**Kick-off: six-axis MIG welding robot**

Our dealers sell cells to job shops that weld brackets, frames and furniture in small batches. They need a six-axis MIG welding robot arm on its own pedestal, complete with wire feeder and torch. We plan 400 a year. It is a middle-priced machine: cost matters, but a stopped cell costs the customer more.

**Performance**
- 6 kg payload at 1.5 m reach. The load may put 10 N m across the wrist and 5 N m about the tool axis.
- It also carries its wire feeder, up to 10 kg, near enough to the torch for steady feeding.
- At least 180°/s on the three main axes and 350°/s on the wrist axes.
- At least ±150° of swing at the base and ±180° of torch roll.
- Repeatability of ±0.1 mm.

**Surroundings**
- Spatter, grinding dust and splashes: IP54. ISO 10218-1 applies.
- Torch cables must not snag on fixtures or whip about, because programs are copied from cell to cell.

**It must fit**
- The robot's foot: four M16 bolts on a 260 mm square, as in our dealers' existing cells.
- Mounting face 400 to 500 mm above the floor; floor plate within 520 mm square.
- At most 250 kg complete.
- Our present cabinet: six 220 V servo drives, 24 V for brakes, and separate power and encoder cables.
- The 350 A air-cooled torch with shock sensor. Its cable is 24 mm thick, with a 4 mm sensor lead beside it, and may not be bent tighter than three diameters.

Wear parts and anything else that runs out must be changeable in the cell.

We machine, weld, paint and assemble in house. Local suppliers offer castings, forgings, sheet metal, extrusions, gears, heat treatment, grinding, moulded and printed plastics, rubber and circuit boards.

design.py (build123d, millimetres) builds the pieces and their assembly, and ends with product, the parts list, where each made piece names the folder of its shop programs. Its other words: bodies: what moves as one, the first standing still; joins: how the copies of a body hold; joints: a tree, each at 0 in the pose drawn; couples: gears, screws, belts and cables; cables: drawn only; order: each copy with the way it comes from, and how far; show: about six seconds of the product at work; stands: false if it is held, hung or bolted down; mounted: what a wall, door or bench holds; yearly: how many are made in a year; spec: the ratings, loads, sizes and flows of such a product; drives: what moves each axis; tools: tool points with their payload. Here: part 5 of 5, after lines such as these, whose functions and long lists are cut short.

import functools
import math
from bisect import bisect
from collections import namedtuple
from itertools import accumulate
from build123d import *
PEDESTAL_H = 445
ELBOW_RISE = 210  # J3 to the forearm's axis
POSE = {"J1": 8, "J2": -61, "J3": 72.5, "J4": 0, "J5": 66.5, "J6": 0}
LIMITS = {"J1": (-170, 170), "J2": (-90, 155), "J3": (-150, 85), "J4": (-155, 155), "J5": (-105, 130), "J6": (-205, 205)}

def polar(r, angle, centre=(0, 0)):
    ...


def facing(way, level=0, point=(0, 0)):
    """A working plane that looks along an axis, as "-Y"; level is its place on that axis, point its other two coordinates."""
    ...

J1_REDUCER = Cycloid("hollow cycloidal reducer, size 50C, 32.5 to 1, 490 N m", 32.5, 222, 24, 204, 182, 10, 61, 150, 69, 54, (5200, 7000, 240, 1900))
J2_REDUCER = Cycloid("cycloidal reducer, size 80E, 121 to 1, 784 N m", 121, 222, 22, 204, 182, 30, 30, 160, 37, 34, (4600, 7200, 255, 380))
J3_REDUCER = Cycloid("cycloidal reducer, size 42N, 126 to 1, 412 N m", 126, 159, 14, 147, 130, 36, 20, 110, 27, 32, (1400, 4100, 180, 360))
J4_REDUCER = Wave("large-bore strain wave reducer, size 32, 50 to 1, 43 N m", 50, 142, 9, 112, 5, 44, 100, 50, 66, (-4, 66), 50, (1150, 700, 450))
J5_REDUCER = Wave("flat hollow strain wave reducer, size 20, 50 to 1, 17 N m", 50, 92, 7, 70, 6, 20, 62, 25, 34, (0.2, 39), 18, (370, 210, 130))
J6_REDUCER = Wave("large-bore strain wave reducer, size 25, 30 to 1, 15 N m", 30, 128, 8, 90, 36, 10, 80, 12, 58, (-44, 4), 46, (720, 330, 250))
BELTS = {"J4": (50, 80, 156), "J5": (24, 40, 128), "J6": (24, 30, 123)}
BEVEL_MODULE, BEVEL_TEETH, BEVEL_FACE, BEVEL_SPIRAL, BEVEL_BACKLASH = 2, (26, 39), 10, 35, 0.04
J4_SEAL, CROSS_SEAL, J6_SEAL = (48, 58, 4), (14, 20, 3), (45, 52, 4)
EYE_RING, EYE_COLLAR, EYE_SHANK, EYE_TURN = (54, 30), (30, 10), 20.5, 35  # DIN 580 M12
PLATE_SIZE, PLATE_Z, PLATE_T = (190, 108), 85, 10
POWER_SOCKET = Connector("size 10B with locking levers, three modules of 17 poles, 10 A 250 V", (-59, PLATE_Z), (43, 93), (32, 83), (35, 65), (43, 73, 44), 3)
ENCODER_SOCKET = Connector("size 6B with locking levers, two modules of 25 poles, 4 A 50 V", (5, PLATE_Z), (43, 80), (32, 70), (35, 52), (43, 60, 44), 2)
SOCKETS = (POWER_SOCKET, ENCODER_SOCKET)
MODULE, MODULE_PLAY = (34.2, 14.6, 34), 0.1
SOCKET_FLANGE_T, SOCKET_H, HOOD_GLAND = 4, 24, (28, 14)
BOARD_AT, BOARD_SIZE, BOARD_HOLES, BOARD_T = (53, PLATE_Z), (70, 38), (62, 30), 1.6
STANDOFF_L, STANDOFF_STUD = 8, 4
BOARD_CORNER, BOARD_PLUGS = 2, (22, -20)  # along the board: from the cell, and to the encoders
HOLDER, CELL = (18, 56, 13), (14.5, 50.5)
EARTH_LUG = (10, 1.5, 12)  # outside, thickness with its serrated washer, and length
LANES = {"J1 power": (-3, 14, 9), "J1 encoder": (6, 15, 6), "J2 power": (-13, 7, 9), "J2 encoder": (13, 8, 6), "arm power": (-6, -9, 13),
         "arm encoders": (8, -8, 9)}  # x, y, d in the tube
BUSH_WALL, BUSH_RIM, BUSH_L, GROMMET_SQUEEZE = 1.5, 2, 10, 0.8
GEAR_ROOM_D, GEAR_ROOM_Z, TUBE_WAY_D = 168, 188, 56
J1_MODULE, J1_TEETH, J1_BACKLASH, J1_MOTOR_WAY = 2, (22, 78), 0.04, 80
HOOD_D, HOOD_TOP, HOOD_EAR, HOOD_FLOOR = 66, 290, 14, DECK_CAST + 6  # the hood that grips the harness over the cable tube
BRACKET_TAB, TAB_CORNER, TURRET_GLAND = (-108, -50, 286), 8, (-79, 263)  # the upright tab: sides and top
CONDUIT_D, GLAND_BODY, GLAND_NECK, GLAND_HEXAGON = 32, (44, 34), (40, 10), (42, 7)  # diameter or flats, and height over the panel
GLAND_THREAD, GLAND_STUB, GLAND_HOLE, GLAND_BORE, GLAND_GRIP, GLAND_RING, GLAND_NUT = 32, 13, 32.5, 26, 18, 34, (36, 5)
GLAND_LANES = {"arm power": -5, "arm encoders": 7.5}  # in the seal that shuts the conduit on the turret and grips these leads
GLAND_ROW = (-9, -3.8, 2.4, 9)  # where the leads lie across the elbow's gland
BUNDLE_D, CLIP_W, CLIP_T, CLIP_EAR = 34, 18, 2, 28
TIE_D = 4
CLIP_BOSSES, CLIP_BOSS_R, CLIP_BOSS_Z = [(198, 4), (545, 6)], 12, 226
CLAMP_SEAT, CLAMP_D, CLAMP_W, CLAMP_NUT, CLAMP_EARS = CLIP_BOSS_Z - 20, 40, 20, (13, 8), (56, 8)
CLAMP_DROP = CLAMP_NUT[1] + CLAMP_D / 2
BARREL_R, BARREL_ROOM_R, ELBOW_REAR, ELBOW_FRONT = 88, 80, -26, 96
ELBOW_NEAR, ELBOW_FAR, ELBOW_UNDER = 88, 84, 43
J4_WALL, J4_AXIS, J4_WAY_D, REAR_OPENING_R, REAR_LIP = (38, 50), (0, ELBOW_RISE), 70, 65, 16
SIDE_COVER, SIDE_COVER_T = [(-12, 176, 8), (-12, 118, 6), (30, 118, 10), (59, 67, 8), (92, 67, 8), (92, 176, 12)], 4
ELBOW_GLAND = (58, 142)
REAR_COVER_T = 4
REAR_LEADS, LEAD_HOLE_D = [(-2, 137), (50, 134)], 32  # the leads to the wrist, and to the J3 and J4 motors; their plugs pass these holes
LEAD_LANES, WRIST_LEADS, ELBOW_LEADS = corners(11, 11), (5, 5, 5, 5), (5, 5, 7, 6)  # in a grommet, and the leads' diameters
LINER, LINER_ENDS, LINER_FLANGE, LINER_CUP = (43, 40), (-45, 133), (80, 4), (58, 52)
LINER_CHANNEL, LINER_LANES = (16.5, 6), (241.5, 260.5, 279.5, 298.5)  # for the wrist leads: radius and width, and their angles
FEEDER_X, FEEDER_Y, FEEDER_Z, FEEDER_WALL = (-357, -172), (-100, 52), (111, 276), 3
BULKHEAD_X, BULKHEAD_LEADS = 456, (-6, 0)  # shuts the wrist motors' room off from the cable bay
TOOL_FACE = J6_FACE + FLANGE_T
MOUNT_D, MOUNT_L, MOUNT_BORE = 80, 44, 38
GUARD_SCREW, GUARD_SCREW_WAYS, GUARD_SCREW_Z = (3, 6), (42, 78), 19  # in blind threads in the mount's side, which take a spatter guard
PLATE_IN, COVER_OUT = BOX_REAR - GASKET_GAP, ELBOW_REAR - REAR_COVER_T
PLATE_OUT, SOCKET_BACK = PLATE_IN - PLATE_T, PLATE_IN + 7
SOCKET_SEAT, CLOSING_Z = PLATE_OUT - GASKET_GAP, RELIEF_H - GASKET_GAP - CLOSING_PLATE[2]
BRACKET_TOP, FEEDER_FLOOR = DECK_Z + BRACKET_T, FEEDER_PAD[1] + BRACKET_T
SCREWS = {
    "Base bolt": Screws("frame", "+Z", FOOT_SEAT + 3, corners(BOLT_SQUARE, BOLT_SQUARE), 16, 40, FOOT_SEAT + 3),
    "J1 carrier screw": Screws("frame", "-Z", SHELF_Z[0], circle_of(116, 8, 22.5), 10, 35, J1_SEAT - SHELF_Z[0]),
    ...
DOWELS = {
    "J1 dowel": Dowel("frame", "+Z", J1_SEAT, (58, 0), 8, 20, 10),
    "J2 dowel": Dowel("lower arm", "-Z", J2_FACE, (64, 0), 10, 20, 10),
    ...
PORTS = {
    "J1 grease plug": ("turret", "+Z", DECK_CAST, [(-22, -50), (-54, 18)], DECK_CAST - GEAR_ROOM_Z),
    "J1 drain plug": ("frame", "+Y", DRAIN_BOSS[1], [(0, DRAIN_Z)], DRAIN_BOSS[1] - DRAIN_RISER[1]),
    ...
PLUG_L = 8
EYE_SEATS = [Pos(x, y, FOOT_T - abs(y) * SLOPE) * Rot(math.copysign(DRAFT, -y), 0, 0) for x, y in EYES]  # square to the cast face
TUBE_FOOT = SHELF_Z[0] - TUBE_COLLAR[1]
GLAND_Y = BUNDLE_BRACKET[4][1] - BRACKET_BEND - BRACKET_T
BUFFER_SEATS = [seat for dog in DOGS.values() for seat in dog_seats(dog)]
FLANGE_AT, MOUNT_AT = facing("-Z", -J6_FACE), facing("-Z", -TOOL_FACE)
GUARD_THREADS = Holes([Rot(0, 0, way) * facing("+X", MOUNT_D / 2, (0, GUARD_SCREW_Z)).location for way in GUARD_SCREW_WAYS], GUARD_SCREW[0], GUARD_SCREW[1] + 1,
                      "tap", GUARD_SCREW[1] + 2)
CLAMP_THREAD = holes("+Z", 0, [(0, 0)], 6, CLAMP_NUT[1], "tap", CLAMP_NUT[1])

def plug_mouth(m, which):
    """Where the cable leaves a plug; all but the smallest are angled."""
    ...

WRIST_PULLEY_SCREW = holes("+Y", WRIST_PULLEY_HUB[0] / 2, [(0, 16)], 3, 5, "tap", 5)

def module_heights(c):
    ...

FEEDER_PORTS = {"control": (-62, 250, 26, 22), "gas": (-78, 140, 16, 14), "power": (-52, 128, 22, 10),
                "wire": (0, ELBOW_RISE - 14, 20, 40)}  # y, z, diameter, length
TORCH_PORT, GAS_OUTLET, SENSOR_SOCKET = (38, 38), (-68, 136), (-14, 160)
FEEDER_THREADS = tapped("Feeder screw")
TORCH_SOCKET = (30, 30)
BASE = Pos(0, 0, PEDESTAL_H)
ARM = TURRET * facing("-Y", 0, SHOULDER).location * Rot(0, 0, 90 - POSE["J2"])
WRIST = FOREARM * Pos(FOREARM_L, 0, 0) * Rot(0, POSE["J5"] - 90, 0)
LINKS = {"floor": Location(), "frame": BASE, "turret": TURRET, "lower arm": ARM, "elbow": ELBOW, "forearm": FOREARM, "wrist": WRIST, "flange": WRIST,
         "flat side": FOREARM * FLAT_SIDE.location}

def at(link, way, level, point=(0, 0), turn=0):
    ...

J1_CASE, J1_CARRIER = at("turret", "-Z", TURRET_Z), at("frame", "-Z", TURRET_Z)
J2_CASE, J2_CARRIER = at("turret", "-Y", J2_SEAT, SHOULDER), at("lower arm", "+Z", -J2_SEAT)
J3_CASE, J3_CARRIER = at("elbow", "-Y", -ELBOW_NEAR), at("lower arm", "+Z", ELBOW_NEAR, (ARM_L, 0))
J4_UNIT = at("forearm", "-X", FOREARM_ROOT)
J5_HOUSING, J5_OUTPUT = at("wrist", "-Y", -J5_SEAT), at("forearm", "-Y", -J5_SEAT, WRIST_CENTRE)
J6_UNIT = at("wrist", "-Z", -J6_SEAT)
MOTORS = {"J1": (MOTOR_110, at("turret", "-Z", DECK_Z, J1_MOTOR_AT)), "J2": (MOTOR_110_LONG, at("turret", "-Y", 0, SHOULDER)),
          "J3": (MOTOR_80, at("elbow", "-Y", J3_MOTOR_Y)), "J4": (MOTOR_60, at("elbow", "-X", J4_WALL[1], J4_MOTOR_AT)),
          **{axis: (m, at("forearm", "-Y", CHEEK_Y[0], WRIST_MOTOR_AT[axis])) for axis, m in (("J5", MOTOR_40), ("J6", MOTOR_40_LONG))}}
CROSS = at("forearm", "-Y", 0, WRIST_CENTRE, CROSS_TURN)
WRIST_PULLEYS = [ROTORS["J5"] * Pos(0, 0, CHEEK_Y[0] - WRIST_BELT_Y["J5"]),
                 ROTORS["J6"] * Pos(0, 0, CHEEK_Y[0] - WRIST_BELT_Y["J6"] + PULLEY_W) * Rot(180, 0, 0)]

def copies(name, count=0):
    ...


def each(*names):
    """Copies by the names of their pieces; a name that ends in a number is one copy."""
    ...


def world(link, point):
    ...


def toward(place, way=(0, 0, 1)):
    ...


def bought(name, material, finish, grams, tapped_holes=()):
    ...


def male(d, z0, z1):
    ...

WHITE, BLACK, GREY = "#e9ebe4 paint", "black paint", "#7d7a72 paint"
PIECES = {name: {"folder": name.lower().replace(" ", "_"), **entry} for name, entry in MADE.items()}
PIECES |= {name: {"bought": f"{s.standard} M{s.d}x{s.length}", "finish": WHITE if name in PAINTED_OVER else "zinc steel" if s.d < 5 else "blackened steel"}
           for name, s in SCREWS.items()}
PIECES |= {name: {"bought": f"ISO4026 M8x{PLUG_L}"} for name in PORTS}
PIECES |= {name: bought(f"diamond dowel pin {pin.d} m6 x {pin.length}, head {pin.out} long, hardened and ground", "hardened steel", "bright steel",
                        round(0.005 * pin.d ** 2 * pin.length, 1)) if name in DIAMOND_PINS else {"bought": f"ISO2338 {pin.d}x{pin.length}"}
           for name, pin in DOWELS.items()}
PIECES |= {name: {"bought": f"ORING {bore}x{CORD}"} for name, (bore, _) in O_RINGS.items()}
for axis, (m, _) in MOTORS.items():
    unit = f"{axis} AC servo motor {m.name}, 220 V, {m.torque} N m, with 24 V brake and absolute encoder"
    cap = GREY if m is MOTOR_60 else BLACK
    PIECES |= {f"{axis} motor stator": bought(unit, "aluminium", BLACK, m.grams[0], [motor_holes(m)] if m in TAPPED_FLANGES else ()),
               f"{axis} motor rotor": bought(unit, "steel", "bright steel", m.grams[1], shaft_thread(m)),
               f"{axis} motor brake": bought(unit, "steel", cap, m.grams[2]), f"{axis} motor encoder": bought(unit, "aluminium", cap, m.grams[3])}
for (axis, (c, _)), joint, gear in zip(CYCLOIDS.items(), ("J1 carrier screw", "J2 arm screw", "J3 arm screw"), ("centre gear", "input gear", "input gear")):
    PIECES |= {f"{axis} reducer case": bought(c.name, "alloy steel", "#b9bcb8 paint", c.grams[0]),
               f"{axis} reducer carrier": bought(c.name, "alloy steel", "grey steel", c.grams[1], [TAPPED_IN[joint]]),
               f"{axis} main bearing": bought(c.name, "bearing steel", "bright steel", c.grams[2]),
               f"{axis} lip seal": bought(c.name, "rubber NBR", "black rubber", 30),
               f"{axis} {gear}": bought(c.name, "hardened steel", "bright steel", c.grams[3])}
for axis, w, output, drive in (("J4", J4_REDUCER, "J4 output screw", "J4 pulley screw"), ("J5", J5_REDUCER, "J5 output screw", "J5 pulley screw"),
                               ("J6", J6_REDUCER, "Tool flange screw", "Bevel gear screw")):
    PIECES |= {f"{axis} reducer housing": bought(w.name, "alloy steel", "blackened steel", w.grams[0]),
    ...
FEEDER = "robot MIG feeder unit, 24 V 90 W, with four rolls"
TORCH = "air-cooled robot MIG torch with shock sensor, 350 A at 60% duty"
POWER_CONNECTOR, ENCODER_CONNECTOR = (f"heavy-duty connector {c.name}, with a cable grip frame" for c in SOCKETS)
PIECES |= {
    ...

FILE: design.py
    "J4 end washer": bought("shaft end washer M5, 20 x 4, hardened steel", "hardened steel", "blackened steel", 9),
    "Cross shaft washer": bought("large or penny washer ISO7093 M4, 12 x 1, zinc steel", "steel", "zinc steel", 1),
    "Key": bought("parallel key DIN6885 A 3 x 3 x 8, steel C45", "steel C45", "bright steel", 0.5),
    "Eye bolt": bought("eye bolt DIN580 M12, 340 kg, steel C15E, zinc-plated", "forged steel C15E", "zinc steel", 163) | {"threads": [male(12, -EYE_SHANK, 0)]},
    "Standoff": bought("male-female hexagon standoff M3 x 8 + 4, 5.5 across flats, brass", "brass", "brass", 1.5)
    | {"threads": [male(3, -STANDOFF_STUD, 0), male(3, STANDOFF_L, STANDOFF_L - 6) | {"male": False}]},
    "Cross bearing inner": {"bought": "BEARING 6801"}, "Cross bearing outer": {"bought": "BEARING 6801"},
    "Gear bearing inner": bought("thin section bearing 60 x 78 x 10, radial, 11.4 kN", "bearing steel", "bright steel", 35),
    "Gear bearing outer": bought("thin section bearing 60 x 78 x 10, radial, 11.4 kN", "bearing steel", "bright steel", 70),
    "Tube seal": bought("rotary shaft seal 50 x 72 x 8, type A, nbr", "rubber", "black rubber", 37),
    "Rim seal": bought("rotary shaft seal 222 x 245 x 10, type A, nbr", "rubber", "black rubber", 170),
    **{name: bought("rotary shaft seal {} x {} x {}, single lip, nbr".format(*sizes), "rubber", "black rubber", grams)
       for name, sizes, grams in (("J4 tube seal", J4_SEAL, 5), ("Cross shaft seal", CROSS_SEAL, 1), ("J6 tube seal", J6_SEAL, 4))},
    "J4 motor pulley": bought("timing pulley HTD 3M, 50 teeth, 9 mm belt, bore 14, keyway", "aluminium", "aluminium", 62),
    "J4 pulley": bought("timing pulley HTD 3M, 80 teeth, 9 mm belt, no flanges, bore 50, four holes", "aluminium", "aluminium", 76),
    "Wrist motor pulley": bought("timing pulley HTD 3M, 24 teeth, 9 mm belt, bore 8, keyway", "aluminium", "aluminium", 14, [WRIST_PULLEY_SCREW]),
    "J5 pulley": bought("timing pulley HTD 3M, 40 teeth, 9 mm belt, no flanges, bore 15, four holes", "aluminium", "aluminium", 25),
    "Cross pulley": bought("timing pulley HTD 3M, 30 teeth, 9 mm belt, no flanges, bore 10, keyway", "aluminium", "aluminium", 16),
    "Bevel pinion": bought("spiral bevel gear module 2, 26 teeth, right hand, hardened and lapped, bore 10, keyway", "hardened steel", "bright steel", 140),
    "Bevel gear": bought("spiral bevel ring gear module 2, 39 teeth, left hand, hardened and lapped, bore 46", "hardened steel", "bright steel", 210),
    "Socket": bought(POWER_CONNECTOR, "aluminium", "grey paint", 130), "Plug hood": bought(POWER_CONNECTOR, "aluminium", "grey paint", 230),
    "Encoder socket": bought(ENCODER_CONNECTOR, "aluminium", "grey paint", 110), "Encoder hood": bought(ENCODER_CONNECTOR, "aluminium", "grey paint", 190),
    "Power module": bought(POWER_CONNECTOR, "PC", "grey plastic", 20), "Encoder module": bought(ENCODER_CONNECTOR, "PC", "grey plastic", 20),
    "Encoder gasket": bought("flange gasket for a size 6B connector housing, NBR", "rubber NBR", "black rubber", 3),
    "Socket gasket": bought("flange gasket for a size 10B connector housing, NBR", "rubber NBR", "black rubber", 3),
    "Battery holder": bought("clip holder for one AA cell, with contacts and leads", "PA6", "black plastic", 7),
    "Backup cell": bought("primary lithium cell ER14505, size AA, 3.6 V 2.6 Ah", "steel", "blue plastic", 18),
    "Tube grommet": bought("split multi-cable grommet for a 44 mm bore", "rubber", "black rubber", 14),
    "Tube bush": bought("split edge bush for a 44 mm bore, 41 inside", "PA6", "black plastic", 3),
    "J6 tube bush": bought("split edge bush for a 39 mm bore, 36 inside", "PA6", "black plastic", 3),
    "Bundle clip": bought("P-clip 35 x 18, steel", "steel", "blackened steel", 32),
    "Conduit gland": bought("swivel conduit gland M32 x 1.5 for 32 mm conduit, IP66", "aluminium", "black paint", 70)
    | {"threads": [male(GLAND_THREAD, -GLAND_STUB, 0)]},
    "Gland nut": bought("lock nut M32 x 1.5, 36 across flats, nickel-plated brass", "brass", "nickel", 14)
    | {"threads": [male(GLAND_THREAD, GLAND_NUT[1], 0) | {"male": False}]},
    "Conduit seal": bought("split sealing insert for a 26 mm bore, two cables of 13 and 9 mm, with strain relief", "rubber", "black rubber", 10),
    "Conduit clamp": bought("rubber-lined pipe clamp for 32 mm, with two screws and an M6 nut", "steel", "zinc steel", 55, [CLAMP_THREAD]),
    "Guard screw": {"bought": "ISO7380 M{}x{}".format(*GUARD_SCREW), "finish": "zinc steel"},
    "Grommet": bought("split sealing grommet for a 32 mm hole, 4 mm panel, four cables of 5 mm", "rubber", "black rubber", 7),
    "Motor grommet": bought("split sealing grommet for a 32 mm hole, 4 mm panel, four cables of 5 to 7 mm", "rubber", "black rubber", 7),
    "Wire feeder": bought(FEEDER, "steel", BLACK, 1700, [FEEDER_THREADS]), "Feeder door": bought(FEEDER, "ABS", "#a8262a plastic", 140),
    "Feeder drive": bought(FEEDER, "aluminium", "aluminium", 4200),
    "Shock sensor flange": bought(TORCH, "aluminium", "aluminium", 140), "Shock sensor": bought(TORCH, "aluminium", "black rubber", 750),
    "Torch nut": bought(TORCH, "brass", "brass", 35), "Torch neck": bought(TORCH, "copper", "black plastic", 240),
    "Gas nozzle": bought(TORCH, "copper", "grey steel", 55),
}


def motor_parts(axis, rotor=True):
    return [f"{axis} motor {part}" for part in ("stator", "brake", "encoder") + ("rotor",) * rotor]


def case_parts(axis):
    return [f"{axis} reducer case", f"{axis} main bearing-1", f"{axis} main bearing-2", f"{axis} lip seal"]


def wave_parts(axis):
    return [f"{axis} reducer {part}" for part in ("housing", "output", "input")]


BUFFERS = copies("J2 buffer", 2) + copies("J3 buffer", 2)
TORCH_PARTS = ["Shock sensor flange", "Shock sensor", "Torch nut", "Torch neck", "Gas nozzle"]
BODIES = {
    "frame": each("Floor plate"),
    "turret": each("Turret", *case_parts("J1"), *case_parts("J2"), *motor_parts("J1", False), *motor_parts("J2", False), "J1 case O ring", "J2 case O ring",
                   "J1 motor O ring", "J2 motor O ring", "Gear bearing outer", "Tube seal", "J1 case screw", "J1 motor screw", "J2 case screw",
                   "J2 motor screw", "Harness hood", "Hood gasket", "Hood screw", "Tube grommet", "Bundle bracket", "Bundle bracket screw",
                   "Bundle clip-1", "Turret clip screw", "Conduit gland-1", "Gland nut-1", "Conduit seal", "J1 grease plug", "J2 grease plug"),
    "J1 centre gear": each("J1 centre gear", "Gear bearing inner"),
    "J1 rotor": each("J1 motor rotor", "J1 pinion", "Pinion washer", "J1 pinion screw"),
    "lower arm": each("Lower arm", "J2 reducer carrier", "J3 reducer carrier", "J2 carrier O ring", "J3 carrier O ring", "J2 arm screw", "J3 arm screw",
                      *copies("J2 arm washer", 12), *copies("J3 arm washer", 9), "J2 dowel", "J3 dowel", *BUFFERS, *copies("Buffer screw", 4),
                      "Bundle clip-2", "Bundle clip-3", *copies("Conduit clamp", 2), "Arm clip screw", "J2 drain plug", "J3 drain plug"),
    "J2 rotor": each("J2 motor rotor", "J2 input gear", "J2 gear screw"),
    "elbow": each("Elbow housing", *case_parts("J3"), *motor_parts("J3", False), *motor_parts("J4", False), "J3 case O ring", "J3 motor O ring",
                  "J3 case screw", "J3 motor screw", "J3 stop screw", "J4 stop screw", *copies("Stop sleeve", 3), "J3 grease plug", "J4 dowel",
                  "J4 reducer output", "J4 output screw", "J4 motor screw", *copies("J4 motor washer", 4), "J4 belt", "Rear cover", "Rear cover screw",
                  "Grommet-1", "Motor grommet", "J4 tube seal", "J4 liner", "Liner screw", "Side cover", "Side cover screw", "Conduit gland-2", "Gland nut-2",
                  "Gland O ring", "Feeder bracket", "Feeder bracket screw", "Wire feeder", "Feeder door", "Feeder drive", "Feeder screw"),
    "J3 rotor": each("J3 motor rotor", "J3 input gear", "J3 gear screw"),
    "J4 input": each("J4 reducer input", "J4 pulley", "J4 pulley screw"),
    "J4 rotor": each("J4 motor rotor", "J4 motor pulley", "J4 end washer", "J4 motor end screw"),
    "forearm": each("Forearm", "J4 reducer housing", "J4 housing screw", "J5 reducer output", "J5 output screw", *motor_parts("J5", False),
                    *motor_parts("J6", False), "Motor plate-1", "Motor plate-2", "Wrist motor screw", "Motor plate screw", "J5 belt", "J6 belt", "Belt case",
                    "Belt case screw", "Wrist cap", "Cap screw", "Short cap screw", "Cap plug", "Top cover", "Top cover screw", "J4 guide tube", "Grommet-2",
                    "J5 dowel", "Long cover", "Long cover screw", "Service gasket", "Service cover", "Service cover screw"),
    "J5 input": each("J5 reducer input", "J5 pulley", "J5 pulley screw", "Cross bearing outer-2", "Cross shaft seal"),
    "J5 rotor": each("J5 motor rotor", "Wrist motor pulley-1", "Pulley set screw-1"),
    "J6 rotor": each("J6 motor rotor", "Wrist motor pulley-2", "Pulley set screw-2"),
    "wrist": each("Wrist body", "J5 reducer housing", "J5 housing screw", "J6 reducer housing", "J6 housing screw", "Cross bearing outer-1", "J6 tube seal",
                  "Wrist grease plug", "Wrist drain plug"),
    "J6 cross shaft": each("Cross shaft", "Bevel pinion", "Cross pulley", "Bevel pinion screw", "Cross pulley screw", *copies("Key", 2),
                           *copies("Cross shaft washer", 2), *copies("Cross bearing inner", 2), "Cross spacer", "Bevel shim"),
    "J6 input": each("J6 reducer input", "Bevel gear", "Bevel gear screw"),
    "flange": each("J6 reducer output", "J6 guide tube", "J6 tube bush", "Tool flange", "Tool flange screw", "Flange pin", "Torch mount", "Torch mount screw",
                   "Sensor screw", "Flange O ring", "Sensor pin", *copies("Guard screw", 2), *TORCH_PARTS),
}


def hinge(name, on, moves, place, way=(0, 0, 1)):
    limits = {"range": [limit - POSE[name] for limit in LIMITS[name]]} if name in LIMITS else {}
    return {"name": name, "type": "hinge", "on": on, "moves": moves, "at": [round(v, 3) for v in place.position], "axis": toward(place, way), **limits}


BACK = (0, 0, -1)
JOINTS = [
    hinge("J1", "frame", "turret", J1_CASE, BACK), hinge("J2", "turret", "lower arm", J2_CASE, BACK), hinge("J3", "lower arm", "elbow", J3_CASE, BACK),
    hinge("J4", "elbow", "forearm", J4_UNIT, BACK), hinge("J5", "forearm", "wrist", J5_HOUSING, BACK), hinge("J6", "wrist", "flange", J6_UNIT),
    hinge("J1 centre gear", "turret", "J1 centre gear", at("turret", "+Z", GEAR_ROOM_Z)), hinge("J4 input", "elbow", "J4 input", J4_UNIT, BACK),
    hinge("J5 input", "forearm", "J5 input", J5_HOUSING, BACK), hinge("J6 input", "wrist", "J6 input", J6_UNIT),
    hinge("J6 cross shaft", "wrist", "J6 cross shaft", J5_HOUSING),
    *(hinge(f"{axis} rotor", link, f"{axis} rotor", MOTORS[axis][1], (0, 0, 1) if axis == "J6" else BACK)
      for axis, link in zip(MOTORS, ("turret", "turret", "elbow", "elbow", "forearm", "forearm"))),
]
# At J4 and J5 the flexspline stands and the housing turns, which adds one to the reducer's ratio.
J4_RATIO, J5_RATIO = J4_REDUCER.ratio + 1, J5_REDUCER.ratio + 1
COUPLES = [
    {"follows": "J1 centre gear", "drive": "J1", "ratio": J1_REDUCER.ratio, "between": ["J1 centre gear-1", "J1 reducer carrier-1"], "unit": True},
    {"follows": "J1 rotor", "drive": "J1 centre gear", "ratio": -J1_TEETH[1] / J1_TEETH[0], "between": ["J1 pinion-1", "J1 centre gear-1"]},
    {"follows": "J2 rotor", "drive": "J2", "ratio": J2_REDUCER.ratio, "between": ["J2 input gear-1", "J2 reducer carrier-1"], "unit": True},
    {"follows": "J3 rotor", "drive": "J3", "ratio": -J3_REDUCER.ratio, "between": ["J3 input gear-1", "J3 reducer carrier-1"], "unit": True},
    {"follows": "J4 input", "drive": "J4", "ratio": J4_RATIO, "between": ["J4 reducer input-1", "J4 reducer housing-1"], "unit": True},
    {"follows": "J4 rotor", "drive": "J4 input", "between": ["J4 motor pulley-1", "J4 pulley-1"], "belt": "J4 belt-1"},
    {"follows": "J5 input", "drive": "J5", "ratio": J5_RATIO, "between": ["J5 reducer input-1", "J5 reducer housing-1"], "unit": True},
    {"follows": "J5 rotor", "drive": "J5 input", "between": ["Wrist motor pulley-1", "J5 pulley-1"], "belt": "J5 belt-1"},
    {"follows": "J6 input", "drive": "J6", "ratio": -J6_REDUCER.ratio, "between": ["J6 reducer input-1", "J6 reducer output-1"], "unit": True},
    {"follows": "J6 cross shaft", "drive": "J6 input", "ratio": -BEVEL_TEETH[1] / BEVEL_TEETH[0], "between": ["Bevel pinion-1", "Bevel gear-1"]},
    {"follows": "J6 rotor", "drive": "J6 cross shaft", "between": ["Wrist motor pulley-2", "Cross pulley-1"], "belt": "J6 belt-1"},
]
# Overall ratio, efficiency, speed in degrees a second, and the reducer's rated and peak torque.
GEARING = {"J1": (J1_REDUCER.ratio * J1_TEETH[1] / J1_TEETH[0], 0.8, 200, 490, 1225), "J2": (J2_REDUCER.ratio, 0.8, 200, 784, 1960),
           "J3": (J3_REDUCER.ratio, 0.8, 220, 412, 1029), "J4": (J4_RATIO * BELTS["J4"][1] / BELTS["J4"][0], 0.7, 430, 43, 108),
           "J5": (J5_RATIO * BELTS["J5"][1] / BELTS["J5"][0], 0.7, 420, 17, 39),
           "J6": (J6_REDUCER.ratio * BEVEL_TEETH[1] / BEVEL_TEETH[0] * BELTS["J6"][1] / BELTS["J6"][0], 0.45, 630, 15, 25)}  # with the drag of its seals
DRIVES = [{"joint": axis, "by": [f"{axis} motor stator-1", f"{axis} motor rotor-1"], "rated": min(int(MOTORS[axis][0].torque * ratio * efficiency), rated),
           "peak": min(int(3 * MOTORS[axis][0].torque * ratio * efficiency), peak), "speed": speed, "brake": True, **({"with": "J5"} if axis == "J6" else {})}
          for axis, (ratio, efficiency, speed, rated, peak) in GEARING.items()]
# Screwed faces that have no O-ring or gasket (covers, wrist reducers) are set on liquid gasket, which is no join here
JOINS = [
    ["Column-1", "Floor plate-1", "weld"], ["Top plate-1", "Column-1", "weld"],  # MAG fillet welds
    *([gusset, other, "weld"] for gusset in copies("Gusset", 4) for other in ("Column-1", "Floor plate-1")),
    *([pin, "Top plate-1", "press"] for pin in copies("Base pin", 2)),
    *([f"{pin}-1", f"{piece}-1", "press"]
      for pin, piece in zip(DOWELS, ("Base", "Lower arm", "Lower arm", "Elbow housing", "Forearm", "Tool flange", "Torch mount"))),
    *([sleeve, "Base-1", "press"] for sleeve in copies("Shear sleeve", 2)), ["Stop rubber-1", "Stop block-1", "press"],
    ["Grommet-1", "Rear cover-1", "press"], ["Motor grommet-1", "Rear cover-1", "press"], ["Grommet-2", "Forearm-1", "press"],
    ["Backup cell-1", "Battery holder-1", "snap"], ["Tube grommet-1", "Harness hood-1", "press"], ["Tube bush-1", "Cable tube-1", "press"],
    ["Conduit seal-1", "Conduit gland-1", "press"],
    ["J4 guide tube-1", "Forearm-1", "press"], ["J6 guide tube-1", "Tool flange-1", "press"], ["J6 tube bush-1", "J6 guide tube-1", "press"],
    ["J4 tube seal-1", "Rear cover-1", "press"], ["Cross shaft seal-1", "J5 reducer input-1", "press"],
    ["J6 tube seal-1", "Wrist body-1", "press"], ["Rim seal-1", "Base-1", "press"], ["Tube seal-1", "Turret-1", "press"],
    ["Gear bearing inner-1", "J1 centre gear-1", "press"],
    ["Gear bearing outer-1", "Turret-1", "glue"],  # against its shoulder, with oil-proof anaerobic retaining compound (medium strength), so that it can't creep
    ["Cross bearing outer-2", "J5 reducer input-1", "press"],
    *([inner, "Cross shaft-1", "press"] for inner in copies("Cross bearing inner", 2)),
]


def put(link, way, travel, *names):
    return {"put": each(*names), "from": toward(LINKS[link] * facing(way).location), "travel": travel}


def fit(link, way, travel, group):
    return {"put": ["@" + group], "from": toward(LINKS[link] * facing(way).location), "travel": travel}


def drive_in(*names):
    return [put(SCREWS[name].link, SCREWS[name].way, SCREWS[name].length + 2, name) if name in SCREWS else put(*PORTS[name][:2], PLUG_L + 2, name)
            for name in names]


def group(name, first, *steps):
    return {"group": name, "steps": [{"put": each(*first)}, *steps]}


def belt(axis):  # endless: hung on the loose motor's pulley and slid onto the driven one; the motor is then drawn back to tension it
    return {"put": [f"{axis} belt-1"], "in_place": "wound"}


def by_way(link, name, *moves):
    """A piece that goes in round a corner; the moves lead from its place outward."""
    return {"put": [name], "path": [[round(math.hypot(*move) * v, 3) for v in toward(LINKS[link], move)] for move in moves]}


def socket_with_modules(name, housing, modules):
    return group(name, housing, *(put("frame", "+X", MODULE[2], module) for module in modules))


def wrist_motor(k, axis):
    screws_of_plate = copies("Wrist motor screw")[2 * k:2 * k + 2]
    return group(f"{axis} motor", motor_parts(axis), put("forearm", "-Y", 30, f"Motor plate-{k + 1}"), put("forearm", "-Y", 10, *screws_of_plate),
                 put("forearm", "-Y", 25, f"Wrist motor pulley-{k + 1}"),
                 {"put": [f"Pulley set screw-{k + 1}"], "from": toward(WRIST_PULLEYS[k], (0, 1, 0)), "travel": 8})


ORDER = [
    # The pedestal is welded and anchored.
    {"put": ["Floor plate-1"]},
    put("floor", "+Z", 20, "Column"),
    put("floor", "+Z", 20, *copies("Gusset", 4)),
    put("floor", "+Z", 20, "Top plate"),
    put("floor", "+Z", 20, *copies("Base pin", 2)),
    put("floor", "+Z", 40, *copies("Anchor stud", 8)),
    put("floor", "+Z", 25, *copies("Anchor washer", 8)),
    put("floor", "+Z", 20, *copies("Anchor nut", 8)),
    # The turret, the lower arm and the base's fittings are built on the bench.
    # The centre gear stands on its hub under the press and takes its bearing by the inner ring; the two then slide into the upturned turret.
    group("centre gear", ["J1 centre gear"],
          put("turret", "+Z", 15, "Gear bearing outer", "Gear bearing inner")),
    group("turret", ["Turret"],
          put("turret", "-Z", 60, "Tube seal"),
          fit("turret", "-Z", 50, "centre gear"),
          put("turret", "-Z", 10, "J1 case O ring"),
          put("turret", "-Z", 50, *case_parts("J1"), "J1 reducer carrier"),
          *drive_in("J1 case screw"),
          put("turret", "-Z", 10, "J1 carrier O ring")),
    group("J1 motor", motor_parts("J1"),
          put("turret", "-Z", 70, "J1 motor O ring"),
          put("turret", "-Z", 55, "J1 pinion"),
          put("turret", "-Z", 10, "Pinion washer"),
          *drive_in("J1 pinion screw")),
    group("lower arm", ["Lower arm"],
          put("lower arm", "-Z", 20, "J2 dowel", "J3 dowel"),
          put("lower arm", "-Z", 30, *BUFFERS),
          *({"put": [screw], "from": toward(ARM * seat), "travel": 50} for screw, seat in zip(copies("Buffer screw", 4), BUFFER_SEATS)),
          *drive_in("J2 drain plug", "J3 drain plug")),
    group("connector plate", ["Connector plate"],
          put("frame", "+X", 10, *copies("Standoff", 4)),
          put("frame", "+X", 10, "Battery board"),
          *drive_in("Board screw")),
    group("battery lid", ["Battery lid"],
          put("frame", "+X", 10, "Battery holder"),
          *drive_in("Battery screw"),
          put("frame", "+X", 20, "Backup cell")),
    socket_with_modules("power socket", ["Socket-1", "Plug hood-1"], copies("Power module", POWER_SOCKET.modules)),
    socket_with_modules("encoder socket", ["Encoder socket", "Encoder hood"], copies("Encoder module", ENCODER_SOCKET.modules)),
    group("cable tube", ["Cable tube"],
          {"put": ["Tube O ring-1"], "in_place": "opened"}),
    # Wrist and forearm, on the bench.
    group("J6 reducer", wave_parts("J6"),
          put("wrist", "+Z", 10, "Bevel gear"),
          *drive_in("Bevel gear screw")),
    group("J5 reducer", wave_parts("J5"),
          put("wrist", "+Y", 15, "Cross shaft seal"),
          put("wrist", "+Y", 10, "Cross bearing outer-1", "Cross bearing inner-1"),
          put("wrist", "-Y", 60, "Cross shaft"),
          put("wrist", "-Y", 35, "Cross bearing outer-2", "Cross bearing inner-2"),
          put("wrist", "+Y", 15, "Bevel shim"),
          {"put": ["Key-1"], "from": toward(CROSS, (1, 0, 0)), "travel": 50},
          put("wrist", "+Y", 15, "Bevel pinion"),
          put("wrist", "+Y", 10, "Cross shaft washer-1"),
          *drive_in("Bevel pinion screw")),
    group("flange", ["Tool flange"],
          put("wrist", "+Z", 15, "J6 guide tube"),
          put("wrist", "+Z", 15, "J6 tube bush"),
          put("wrist", "-Z", 20, "Flange pin"),
          {"put": ["Flange O ring-1"], "in_place": "opened"}),
    group("wrist", ["Wrist body"],
          *drive_in("Wrist grease plug", "Wrist drain plug"),
          put("wrist", "-Z", 70, "J6 tube seal"),
          fit("wrist", "-Z", 65, "J6 reducer"),
          *drive_in("J6 housing screw"),
          fit("wrist", "-Y", 50, "J5 reducer") | {"lead": 230, "at": world("wrist", (0, 0, 0))},  # the spiral pinion turns into mesh
          put("wrist", "-Y", 30, "J5 housing screw"),
          fit("wrist", "-Z", 85, "flange"),
          *drive_in("Tool flange screw")),
    wrist_motor(0, "J5"),
    wrist_motor(1, "J6"),

    group("forearm", ["Forearm"],
          put("forearm", "-X", 30, "J4 guide tube"),
          put("forearm", "+Y", 20, "J5 dowel"),
          put("forearm", "-X", 145, *wave_parts("J4")),
          *drive_in("J4 housing screw"),
          fit("forearm", "+Y", 50, "wrist"),
          *drive_in("J5 output screw"),
          put("forearm", "-Y", 30, "J5 pulley"),
          put("forearm", "-Y", 20, "J5 pulley screw"),
          put("forearm", "-Y", 30, "Cross spacer"),
          {"put": ["Key-2"], "from": toward(CROSS, (1, 0, 0)), "travel": 10},
          put("forearm", "-Y", 15, "Cross pulley"),
          put("forearm", "-Y", 10, "Cross shaft washer-2"),
          *drive_in("Cross pulley screw"),
          fit("forearm", "-Y", 115, "J5 motor"),
          fit("forearm", "-Y", 125, "J6 motor"),
          *drive_in("Motor plate screw"),
          belt("J5"),
          belt("J6"),
          put("forearm", "-Y", 40, "Belt case"),
          *drive_in("Belt case screw"),
          put("forearm", "-Y", 10, "Wrist cap"),
          *drive_in("Cap screw", "Short cap screw"),
          put("forearm", "-Y", 10, "Cap plug")),
    # The elbow takes the forearm.
    group("upper arm", ["Elbow housing"],
          put("elbow", "+X", 60, "J4 dowel"),
          put("elbow", "+X", 15, "Stop sleeve-3"),
          *drive_in("J4 stop screw"),
          put("elbow", "+X", 80, *motor_parts("J4")),
          put("elbow", "-X", 70, *copies("J4 motor washer", 4)),
          put("elbow", "-X", 85, "J4 motor screw"),
          fit("elbow", "+X", 140, "forearm"),
          put("elbow", "-X", 85, "J4 output screw"),
          put("elbow", "-X", 75, "J4 pulley"),
          put("elbow", "-X", 70, "J4 pulley screw"),
          put("elbow", "-X", 140, "J4 motor pulley"),
          put("elbow", "-X", 50, "J4 end washer"),
          put("elbow", "-X", 60, "J4 motor end screw"),
          belt("J4"),
          put("elbow", "-Y", 10, "J3 case O ring"),
          put("elbow", "-Y", 90, *case_parts("J3"), "J3 reducer carrier", "J3 input gear"),
          *drive_in("J3 case screw"),
          put("elbow", "+Y", 90, "J3 motor O ring"),
          put("elbow", "+Y", 120, *motor_parts("J3")),
          *drive_in("J3 motor screw"),
          put("elbow", "-Y", 100, "J3 gear screw"),
          *drive_in("J3 grease plug"),
          put("elbow", "-Y", 15, "Stop sleeve-1", "Stop sleeve-2"),
          *drive_in("J3 stop screw"),
          put("elbow", "-Y", 10, "J3 carrier O ring")),
    group("rear cover", ["Rear cover"],
          put("elbow", "+X", 10, "J4 tube seal")),
    # The harness comes finished and tested, with its conduit, both glands and their nuts, both clamps and the side cover on it.
    group("side cover", ["Side cover"],
          put("elbow", "-Y", 10, "Gland O ring"),
          put("elbow", "-Y", 15, "Conduit gland-2"),
          put("elbow", "+Y", 15, "Gland nut-2")),
    # The arm is put together on a stand that leaves the base's hatch free.
    group("arm", ["Base"],
          *drive_in("J1 drain plug"),
          put("frame", "+Z", 90, "J1 dowel"),
          *({"put": [eye], "from": toward(BASE * seat), "travel": 25} for eye, seat in zip(copies("Eye bolt", 4), EYE_SEATS)),
          put("frame", "+Z", 15, "Rim seal"),
          fit("frame", "+Z", 80, "turret"),
          put("frame", "-Z", 80, "J1 carrier screw"),
          put("frame", "-Z", 70, "Earth lug"),
          put("frame", "-Z", 70, "Earth screw"),
          fit("frame", "-Z", 240, "cable tube"),
          *drive_in("Cable tube screw"),
          put("frame", "-Z", 15, "Tube bush"),
          put("frame", "+X", 15, *copies("Shear sleeve", 2)),
          put("frame", "+X", 15, "Stop block"),
          *drive_in("Stop block screw"),
          put("frame", "+Z", 22, "Stop rubber"),
          *drive_in("J1 grease plug", "J2 grease plug"),
          put("turret", "+Z", 10, "Hood gasket"),
          by_way("turret", "Harness hood-1", (0, 0, 5), (-100, 0, 0)),
          *drive_in("Hood screw"),
          fit("turret", "+Z", 70, "J1 motor"),
          *drive_in("J1 motor screw"),
          put("turret", "+Z", 10, "Bundle bracket"),
          *drive_in("Bundle bracket screw"),
          put("turret", "+Z", 10, "Bundle clip-1"),
          *drive_in("Turret clip screw"),
          put("turret", "-Y", 30, "J2 case O ring"),
          put("turret", "-Y", 90, *case_parts("J2"), "J2 reducer carrier", "J2 input gear"),
          *drive_in("J2 case screw"),
          put("turret", "+Y", 25, "J2 motor O ring"),
          put("turret", "+Y", 80, *motor_parts("J2")),
          *drive_in("J2 motor screw"),
          put("turret", "-Y", 60, "J2 gear screw"),
          put("turret", "-Y", 10, "J2 carrier O ring"),
          fit("turret", "-Y", 30, "lower arm"),
          put("lower arm", "+Z", 10, *copies("J2 arm washer", 12)),
          *drive_in("J2 arm screw"),
          fit("elbow", "+Y", 30, "upper arm"),
          put("lower arm", "+Z", 10, *copies("J3 arm washer", 9)),
          *drive_in("J3 arm screw"),
          # The harness's lower end is drawn down the lower arm, and its clamps are screwed on from outside.
          by_way("lower arm", "Conduit clamp-1", (0, 0, -3), (-100, 0, 0), (0, 0, 100)),
          by_way("lower arm", "Conduit clamp-2", (0, 0, -3), (100, 0, 0), (0, 0, 100)),
          put("lower arm", "+Z", 10, "Bundle clip-2", "Bundle clip-3"),
          *drive_in("Arm clip screw"),
          # Its upper end goes in by the elbow's window and out by the rear cover; the wrist leads go on through J4 and are plugged in under the service cover.
          fit("elbow", "-Y", 15, "side cover"),
          *drive_in("Side cover screw"),
          fit("elbow", "-X", 60, "rear cover"),
          *drive_in("Rear cover screw"),
          put("elbow", "-X", 10, "Grommet-1", "Motor grommet"),
          put("elbow", "-X", 10, "Feeder bracket"),
          *drive_in("Feeder bracket screw"),
          put("elbow", "-X", 175, "J4 liner"),
          *drive_in("Liner screw"),
          by_way("forearm", "Grommet-2", (-20, 0, 0), (0, 100, 0)),
          put("forearm", "+Y", 10, "Service gasket"),
          put("forearm", "+Y", 10, "Service cover"),
          *drive_in("Service cover screw"),
          put("forearm", "+Z", 10, "Top cover"),
          *drive_in("Top cover screw"),
          put("flat side", "+Z", 10, "Long cover"),
          *drive_in("Long cover screw"),
          # On the turret its leads drop through the tab's slot. The modules go down the cable tube one by one, the thickest lead last, are led
          # through the base by a hand in the hatch, and clip into their sockets outside the connector plate.
          put("turret", "-Y", 15, "Conduit gland-1"),
          put("turret", "+Y", 10, "Gland nut-1"),
          put("turret", "+Y", 22, "Conduit seal"),
          put("turret", "+Z", 15, "Tube grommet"),
          put("frame", "-X", 10, "Box gasket"),
          fit("frame", "-X", 25, "connector plate"),
          *drive_in("Connector plate screw"),
          put("frame", "-X", 10, "Socket gasket", "Encoder gasket"),
          fit("frame", "-X", 25, "power socket"),
          fit("frame", "-X", 25, "encoder socket"),
          *drive_in("Socket screw"),
          put("frame", "-X", 10, "Lid gasket"),
          fit("frame", "-X", 25, "battery lid"),
          *drive_in("Battery lid screw"),
          put("frame", "-Z", 10, "Closing gasket"),
          put("frame", "-Z", 10, "Closing plate"),
          *drive_in("Closing plate screw")),
    # The finished arm is bolted down, and takes its welding gear.
    fit("frame", "+Z", 20, "arm"),
    *(by_way("frame", copy, (0, 0, lift), (3 * x, 3 * y, 0)) for name, lift in (("Base washer", 10), ("Base bolt", 50))
      for copy, (x, y) in zip(copies(name, 4), SCREWS["Base bolt"].points)),
    put("elbow", "+Z", 20, "Wire feeder", "Feeder door", "Feeder drive"),
    *drive_in("Feeder screw"),
    put("wrist", "-Z", 10, "Torch mount"),
    put("wrist", "-Z", 52, "Torch mount screw"),
    *({"put": [screw], "from": toward(WRIST * MOUNT_AT.location * spot), "travel": 8} for screw, spot in zip(copies("Guard screw", 2), GUARD_THREADS.spots)),
    put("wrist", "-Z", 15, "Sensor pin"),
    put("wrist", "-Z", 35, *TORCH_PARTS),
    put("wrist", "-Z", 70, "Sensor screw"),
]


# ================================================================ Cables
def cable(d, finish, *runs):
    """runs: (link, points in its frame). A point may have its direction after it; the others lie fair between their neighbours."""
    stops = [(link, Vector(world(link, p[:3])), p[3:]) for link, points in runs for p in points]
    through = []
    for k, (link, here, way) in enumerate(stops):
        before, after = here - stops[max(k - 1, 0)][1], stops[min(k + 1, len(stops) - 1)][1] - here
        fair = before * after.length ** 2 + after * before.length ** 2 if before.length and after.length else before + after
        through.append([link, [round(v, 1) for v in here], toward(LINKS[link], way) if way else [round(v, 4) for v in fair.normalized()]])
    return {"d": d, "finish": finish, "through": through}


def shifted(points, by):
    return [(*(v + step for v, step in zip(p, by)), *p[3:]) for p in points]


def into_plug(axis, which, link):
    mouth = LINKS[link].inverse() * MOTORS[axis][1] * plug_mouth(MOTORS[axis][0], which)
    return (*mouth.position, *toward(mouth, BACK))


def into_module(connector, module, aside=0):
    return SOCKET_BACK, connector.at[0] + aside, module_heights(connector)[module]


def from_base(name, module, aside, dip, heading, *points):
    """From the back of a socket's module, under the shelf at height dip and on that heading, up the cable tube, through the hood's grommet
    and on over the turret. It is free to twist from the socket to the grommet, nearly half a metre."""
    (x, y, d), signal = LANES[name], "encoder" in name
    (_, socket_y, z), bend = into_module(SOCKETS[signal], module, aside), TUBE_FOOT - 4 - dip
    u, v = polar(1, heading)
    low_x, low_y = x - bend * u, y - bend * v
    return cable(d, SIGNAL if signal else POWER,
                 ("frame", [(SOCKET_BACK, socket_y, z, 1, 0, 0), (-170, 0.85 * socket_y + 0.15 * low_y, 0.8 * z + 0.2 * dip),
                            (-105, 0.3 * socket_y + 0.7 * (y - (x + 105) * v / u), dip + 15), (low_x, low_y, dip, u, v, 0), (x, y, dip + bend, 0, 0, 1)]),
                 ("turret", [(x, y, HOOD_TOP - BUSH_L, 0, 0, 1), (x, y, HOOD_TOP + BUSH_RIM, 0, 0, 1), *points]))


def from_gland(grommet, lane):
    """From the conduit's end through the elbow's gland, in two rows of four, behind the J4 belt and out through a grommet of the rear cover."""
    (a, b), (y, z) = LEAD_LANES[lane], REAR_LEADS[grommet]
    aside, end = GLAND_ROW[2 * grommet + (a > 0)], -ELBOW_NEAR - SIDE_COVER_T - CONDUIT_END
    return [*((ELBOW_GLAND[0] + aside, level, ELBOW_GLAND[1] + 0.65 * b, 0, 1, 0) for level in (end, 5 - ELBOW_NEAR)),
            (37 + 1.1 * aside, -51 + 0.4 * aside, 130 + 0.7 * b - 0.5 * aside, -1, 0.7, 0),
            (4 + 0.6 * a, 10, 143 + b, 0.2, 1, 0) if grommet else (-1 + 0.2 * a, -18 + 0.6 * a, 144 + b, -1, 1.4, 0),
            *((x, y + a, z + b, -1, 0, 0) for x in (ELBOW_REAR, COVER_OUT))]


def to_wrist(axis, which, lane, place):
    """Round into the liner's channel, under the torch cable, along the forearm with slack for its twist, and through the bulkhead's grommet."""
    (y, z), (a, b), (rear, front) = polar(LINER_CHANNEL[0], LINER_LANES[place]), LEAD_LANES[lane], LINER_ENDS
    loop = (rear - 30 + b, (y + REAR_LEADS[0][0] + a) / 2, (ELBOW_RISE + z + REAR_LEADS[0][1] + b) / 2, 0, 0, 1)
    through = [(x, BULKHEAD_LEADS[0] + a, BULKHEAD_LEADS[1] + b, 1, 0, 0) for x in (BULKHEAD_X - 2, BULKHEAD_X + REAR_COVER_T + 2)]
    return cable(WRIST_LEADS[lane], POWER if which == 0 else SIGNAL,
                 ("elbow", [*from_gland(0, lane), loop, *((x, y, ELBOW_RISE + z, 1, 0, 0) for x in (rear, front))]),
                 ("forearm", [(270, 2 * y - 16, 2.2 * z), *through, into_plug(axis, which, "forearm")]))


def in_wrist(offset):
    """From the J4 liner out of the forearm's open side, in a bow past its nose, and into the hollow J6 axis.
    The bow is the slack that lets J5 run through its range with no bend under three diameters."""
    return [("forearm", shifted(TORCH_BOW, (0, offset, 0))),
            ("wrist", shifted([(-4, 6, 2), (0, 0, -60, 0, 0, -1)], (0, offset, 0))),
            ("flange", [(0, offset, -TOOL_FACE - MOUNT_L + TORCH_SOCKET[1], 0, 0, -1)])]


TORCH_BOW = [(296, -2, -1), (394, 43, 18), (492, 101, 41), (571, 94, 50), (636, 42, 40)]
J3_LOOP = [(64, 88, 18, 0.7, -0.3, -0.65), (107, 73, -22), (174, 68, -106), (160, 101, -194), (61, 119, -224), (-20, 139, -175, -0.75, 0.15, 0.65)]
SHEATH, SLEEVING, POWER, SIGNAL = "black rubber", "#5d5d60 fabric", "black plastic", "grey plastic"
HOOD_END, FEEDER_REAR = SOCKET_SEAT - SOCKET_H - POWER_SOCKET.hood[2] - HOOD_GLAND[1], FEEDER_X[0]
FLOOR_DROP = [(-392, -54, 10), (-390, -42, -88), (-328, -12, -255), (-274, 20, -375), (-300, 110, 14 - PEDESTAL_H, -0.6, 1, 0)]
CLIP_LOOPS = [(x, y + CLIP_EAR, CLIP_BOSS_Z + BUNDLE_D / 2 + 2, 1, 0, 0) for x, y in CLIP_BOSSES]
BUNDLE_END = (-318, -145, 0, -0.62, 0.32, 0.72)
# Where the bundle's ties sit, and the way that it runs there.
TIES = {"turret": [(-322, 8, 272, 0.9, 0.25, 0.3), (-252, 36, 283, 0.9, 0.45, -0.05), (-6, -259, 256, 0.7, -0.5, -0.45), (150, -270, 308, 0.4, 0.3, 0.95)],
        "lower arm": [(132, 16, 251, 0.9, 0.6, 0), (304, 46, 250, 1, 0, 0), (500, 39, 246, 1, -0.2, -0.05)],
        "elbow": [(-300, -154, -22, -0.7, 0.3, 0.8)]}
CLAMP_LOOPS = [(x + side * CLAMP_W / 2, y, CLAMP_SEAT - CLAMP_DROP, 1, 0, 0) for x, y in CLIP_BOSSES for side in (-1, 1)]
CONDUIT_END = GLAND_BODY[1] - GLAND_GRIP


def into_conduit(name):
    return [(TURRET_GLAND[0] + GLAND_LANES[name], GLAND_Y + y, TURRET_GLAND[1], 0, -1, 0) for y in (GLAND_STUB + BUSH_RIM, -CONDUIT_END)]


def tie(link, place):
    across = Plane(place[:3], z_dir=place[3:]).location
    return cable(TIE_D, "black plastic", (link, [(*(across * Pos(polar((BUNDLE_D + TIE_D) / 2, a))).position, *toward(across, (*polar(1, a + 90), 0)))
                                                 for a in range(0, 361, 90)]))


def into_feeder(name):
    y, z, _, length = FEEDER_PORTS[name]
    return FEEDER_REAR - length, y, z, 1, 0, 0


# The controller's cabinet is left out; it feeds these rails through the two sockets of the base:
#   Motor power, 3 x 0-220 V from six servo drives: J1 5 A (15 A peak), J2 7 A (21 A), J3 4 A (12 A), J4 2.5 A (7.5 A), J5 1 A (3 A), J6 1.5 A (4.5 A).
#     Socket 1 (size 10B), to each motor's power plug, with an earth core: 1.5 mm2 for J1 and J2, 0.75 mm2 for J3 and J4, 0.3 mm2 for J5 and J6.
#     J1, J2 and the arm have a module each. The phases of J1 and J3 take two contacts each, those of J2 three: with the brakes 8, 11 and 17.
#     The drives limit the currents. The leads of J3 to J6 run unbroken from their modules to their plugs, and branch inside the conduit's upper end.
#   Protective earth, 2.5 mm2, from socket 1's earth contact to a screw of its own in the base.
#   Brakes, 24 V, 3.2 A in all, from three outputs (J1, J2, and J3 to J6 together): two more cores in each power cable.
#   Encoders, 5 V, 0.15 A each, with RS-485 to each drive's encoder input: socket 2 (size 6B), to each motor's encoder plug.
#     J1 and J2 share one module, J3 to J6 the other.
#   Encoder backup, 3.6 V, 0.2 mA, from the cell through the fuse, diode and resistors of the battery board, by a plugged lead to each encoder module.
#   The stop buttons on the cabinet and the pendant open two channels that take the torque off all drives and drop the brakes.
# The welding source feeds the grey bundle: welding current (350 A, 70 mm2), shielding gas, and the feeder's 24 V, 4 A with the shock sensor's
# contact, which goes to the controller's stop input.
CABLES = [
    # From the cabinet: power and encoders.
    *(cable(d, SHEATH, ("frame", [(HOOD_END, *c.at, -1, 0, 0), *shifted(FLOOR_DROP, (0, step, 0))])) for c, d, step in zip(SOCKETS, (22, 18), (0, 26))),
    # Base to the J1 and J2 motors
    from_base("J1 power", 0, 2, 26, -5, (-28, 25, 358), (-62, 72, 396), (-66, 145, 410), into_plug("J1", 0, "turret")),
    from_base("J1 encoder", 0, -10, 23, -30, (-10, 27, 379), (-50, 51, 441), (-56, 130, 464), into_plug("J1", 1, "turret")),
    from_base("J2 power", 1, 3, 20, 20, (-38, 26, 336), (-72, 91, 319), (-52, 167, 285), (20, 200, 286), into_plug("J2", 0, "turret")),
    from_base("J2 encoder", 0, 2, 19, -40, (0, 15, 370), (-69, 50, 372), (-66, 170, 318), (10, 250, 308), into_plug("J2", 1, "turret")),
    # Base to the conduit, and on inside it: power and encoders of J3 to J6
    from_base("arm power", 2, -1, 19, 25, (-21, 5, 342), (-73, 22, 357), (-121, 4, 318), (-123, -8, 304), *into_conduit("arm power")),
    from_base("arm encoders", 1, -10, 17, -20, (-23, -14, 345), (-73, -28, 327), (-83, -49, 287), *into_conduit("arm encoders")),
    # The conduit: a loop into the lower arm's mouth, up its hollow from clamp to clamp, and a loop to the elbow.
    cable(CONDUIT_D, SHEATH, ("turret", [*((TURRET_GLAND[0], GLAND_Y - y, TURRET_GLAND[1], 0, -1, 0) for y in (CONDUIT_END, GLAND_BODY[1])),
                                         (-26, -222, 238), (77, -234, 220), (162, -214, 315), (120, -202, 400)]),
          ("lower arm", [*CLAMP_LOOPS, (620, 8, 182)]),
          ("elbow", [(-60, -280, 48), (10, -344, 98), (70, -300, 142),
                     *((ELBOW_GLAND[0], -ELBOW_NEAR - SIDE_COVER_T - y, ELBOW_GLAND[1], 0, 1, 0) for y in (GLAND_BODY[1], CONDUIT_END))])),
    # Elbow to the J3 motor, by a service loop that hangs under the elbow in a sleeve, and to the J4 motor
    cable(20, SHEATH, ("elbow", J3_LOOP)),
    cable(7, POWER, ("elbow", [*from_gland(1, 2), (-64, 72, 108), (-44, 106, 80), (20, 100, 58), *shifted(J3_LOOP, (0, -4, 0)),
                              (-62, 130, -124), into_plug("J3", 0, "elbow")])),
    cable(5, SIGNAL, ("elbow", [*from_gland(1, 1), (-72, 76, 120), (-48, 116, 88), (20, 110, 60), *shifted(J3_LOOP, (0, 4, 0)),
                               (-62, 152, -116), into_plug("J3", 1, "elbow")])),
    cable(6, POWER, ("elbow", [*from_gland(1, 3), (-58, 86, 102), (-30, 106, 82), (90, 98, 56), (136, 90, 40), into_plug("J4", 0, "elbow")])),
    cable(5, SIGNAL, ("elbow", [*from_gland(1, 0), (-58, 88, 116), (-26, 114, 96), (110, 104, 50), (168, 90, 36), into_plug("J4", 1, "elbow")])),
    # Elbow to the J5 and J6 motors
    to_wrist("J5", 0, 2, 1), to_wrist("J5", 1, 3, 2), to_wrist("J6", 0, 1, 0), to_wrist("J6", 1, 0, 3),
    # Socket 1 to the earth screw
    cable(3.5, "yellow plastic", ("frame", [*((x, POWER_SOCKET.at[0] - 10, PLATE_Z - 27, 1, 0, 0) for x in (SOCKET_SEAT, SOCKET_BACK)),
                                            (-120, -68, 52), (-30, -74, 42),
                                            (0, SCREWS["Earth screw"].points[0][1] - EARTH_LUG[2], SCREWS["Earth screw"].level - 1, 0.3, 0.3, 1)])),
    # The cell to its board, with slack to take the lid off, and on to both encoder modules
    *(cable(1.5, colour, ("frame", [(SOCKET_SEAT + HOLDER[2], BOARD_AT[0] - HOLDER[0] / 2, PLATE_Z + 22 * end, 0.4, -1, 0),
                                    (PLATE_IN + 14, 21, PLATE_Z + 20 * end), (PLATE_IN + 60, 34, PLATE_Z + 12 + 8 * end),
                                    (PLATE_IN + 17, BOARD_AT[0] - 1.25 * end, PLATE_Z + BOARD_PLUGS[0], -1, 0, 0)]))
      for colour, end in (("red plastic", 1), ("black plastic", -1))),
    *(cable(3, SIGNAL, ("frame", [(PLATE_IN + 17, BOARD_AT[0], PLATE_Z + BOARD_PLUGS[1] + 4 * k - 2, 1, 0, 0),
                                  (PLATE_IN + 36, 33, PLATE_Z + 11 * k - 16, 0, -1, 0.3), (*into_module(ENCODER_SOCKET, k, 10), -1, 0, 0)]))
      for k in range(ENCODER_SOCKET.modules)),
    # The welding bundle: from the floor over the turret, tied along the lower arm, and up to the feeder.
    cable(BUNDLE_D, SLEEVING,
          ("frame", [(-880, 160, 18 - PEDESTAL_H, 1, 0, 0), (-680, 150, 20 - PEDESTAL_H, 1, -0.1, 0), (-510, 70, -290), (-482, 28, -128), (-462, -10, 33),
                     (-426, -40, 159)]),
          ("turret", [*TIES["turret"][:2], (-180, 44, 272), (-126, -34, BRACKET_TOP + 19, 0, -1, 0), (-108, -180, 268), TIES["turret"][2], (78, -290, 254),
                      TIES["turret"][3]]),
          ("lower arm", [(26, -15, 250), *sorted(TIES["lower arm"] + CLIP_LOOPS)]),
          ("elbow", [(-104, -236, -94), (-212, -194, -78), *TIES["elbow"], BUNDLE_END])),
    cable(12, SHEATH, ("elbow", [*shifted([BUNDLE_END], (-6, -6, 0)), (-396, -104, 96), (-432, -72, 200), into_feeder("control")])),
    cable(10, SHEATH, ("elbow", [*shifted([BUNDLE_END], (6, -6, 6)), (-400, -88, 78), (-404, -86, 90), into_feeder("gas")])),
    cable(16, SHEATH, ("elbow", [*shifted([BUNDLE_END], (0, 7, -3)), (-408, -102, 48), (-418, -92, 64), into_feeder("power")])),
    # The wire conduit hangs in a loop behind the elbow, which J3 takes up, and joins the bundle on the lower arm.
    cable(8, SHEATH, ("elbow", [(*into_feeder("wire")[:3], -1, 0, 0), (-503, 0, 123), (-542, 0, -5), (-492, -4, -168), (-398, -32, -290),
                                (-230, -78, -354)]), ("lower arm", [(556, 304, 170), (436, 190, 223), (378, 54, 230)])),
    # The torch cable carries current, gas and wire; the shock sensor's lead runs beside it.
    cable(24, SHEATH, ("elbow", [(x, *J4_AXIS, 1, 0, 0) for x in (FEEDER_X[1] + TORCH_PORT[1], *LINER_ENDS)]), *in_wrist(0)),
    cable(4, SHEATH, ("elbow", [(FEEDER_X[1] + 14, *SENSOR_SOCKET, 1, 0, 0), (-102, -20, 196), *((x, -10, ELBOW_RISE + 11, 1, 0, 0) for x in LINER_ENDS)]),
          *in_wrist(-15)),
    # The ties round the welding bundle.
    *(tie(link, place) for link, places in TIES.items() for place in places),
]

product = {
    "name": "Six-axis MIG welding robot, 6 kg, 1.5 m, on a pedestal",
    "yearly": 400,
    "pieces": PIECES,
    "bodies": BODIES,
    "joins": JOINS,
    "joints": JOINTS,
    "couples": COUPLES,
    "drives": DRIVES,
    "tools": [{"on": "Tool flange-1", "at": world("wrist", (0, 0, -TOOL_FACE)), "payload_kg": 6}],
    "cables": CABLES,
    "order": ORDER,
    "show": [{"move": {"J1": -35, "J2": 70, "J3": -40, "J5": -15}, "seconds": 1.6},
             {"move": {"J1": -35, "J2": 88, "J3": -52, "J4": 25, "J5": -12, "J6": -60}, "seconds": 0.8},
             {"move": {"J1": 20, "J2": 88, "J3": -52, "J4": -25, "J5": -12, "J6": 60}, "seconds": 2.2, "steady": True},
             {"move": {"J1": 20, "J2": 55, "J3": -60, "J4": 0, "J5": -70, "J6": -200}, "seconds": 1},
             {"move": {"J1": 0, "J2": 0, "J3": 0, "J4": 0, "J5": 0, "J6": 0}, "seconds": 1.4}],
    "stands": False,
    "mounted": ["Floor plate-1", *copies("Anchor stud", 8)],
    "spec": {"grams": 227000, "ip": 54,
             "loads": [{"on": "Tool flange-1", "newtons": 60, "way": [0, 0, -1]}, {"on": "Feeder bracket-1", "newtons": 100, "way": [0, 0, -1]}]},
}
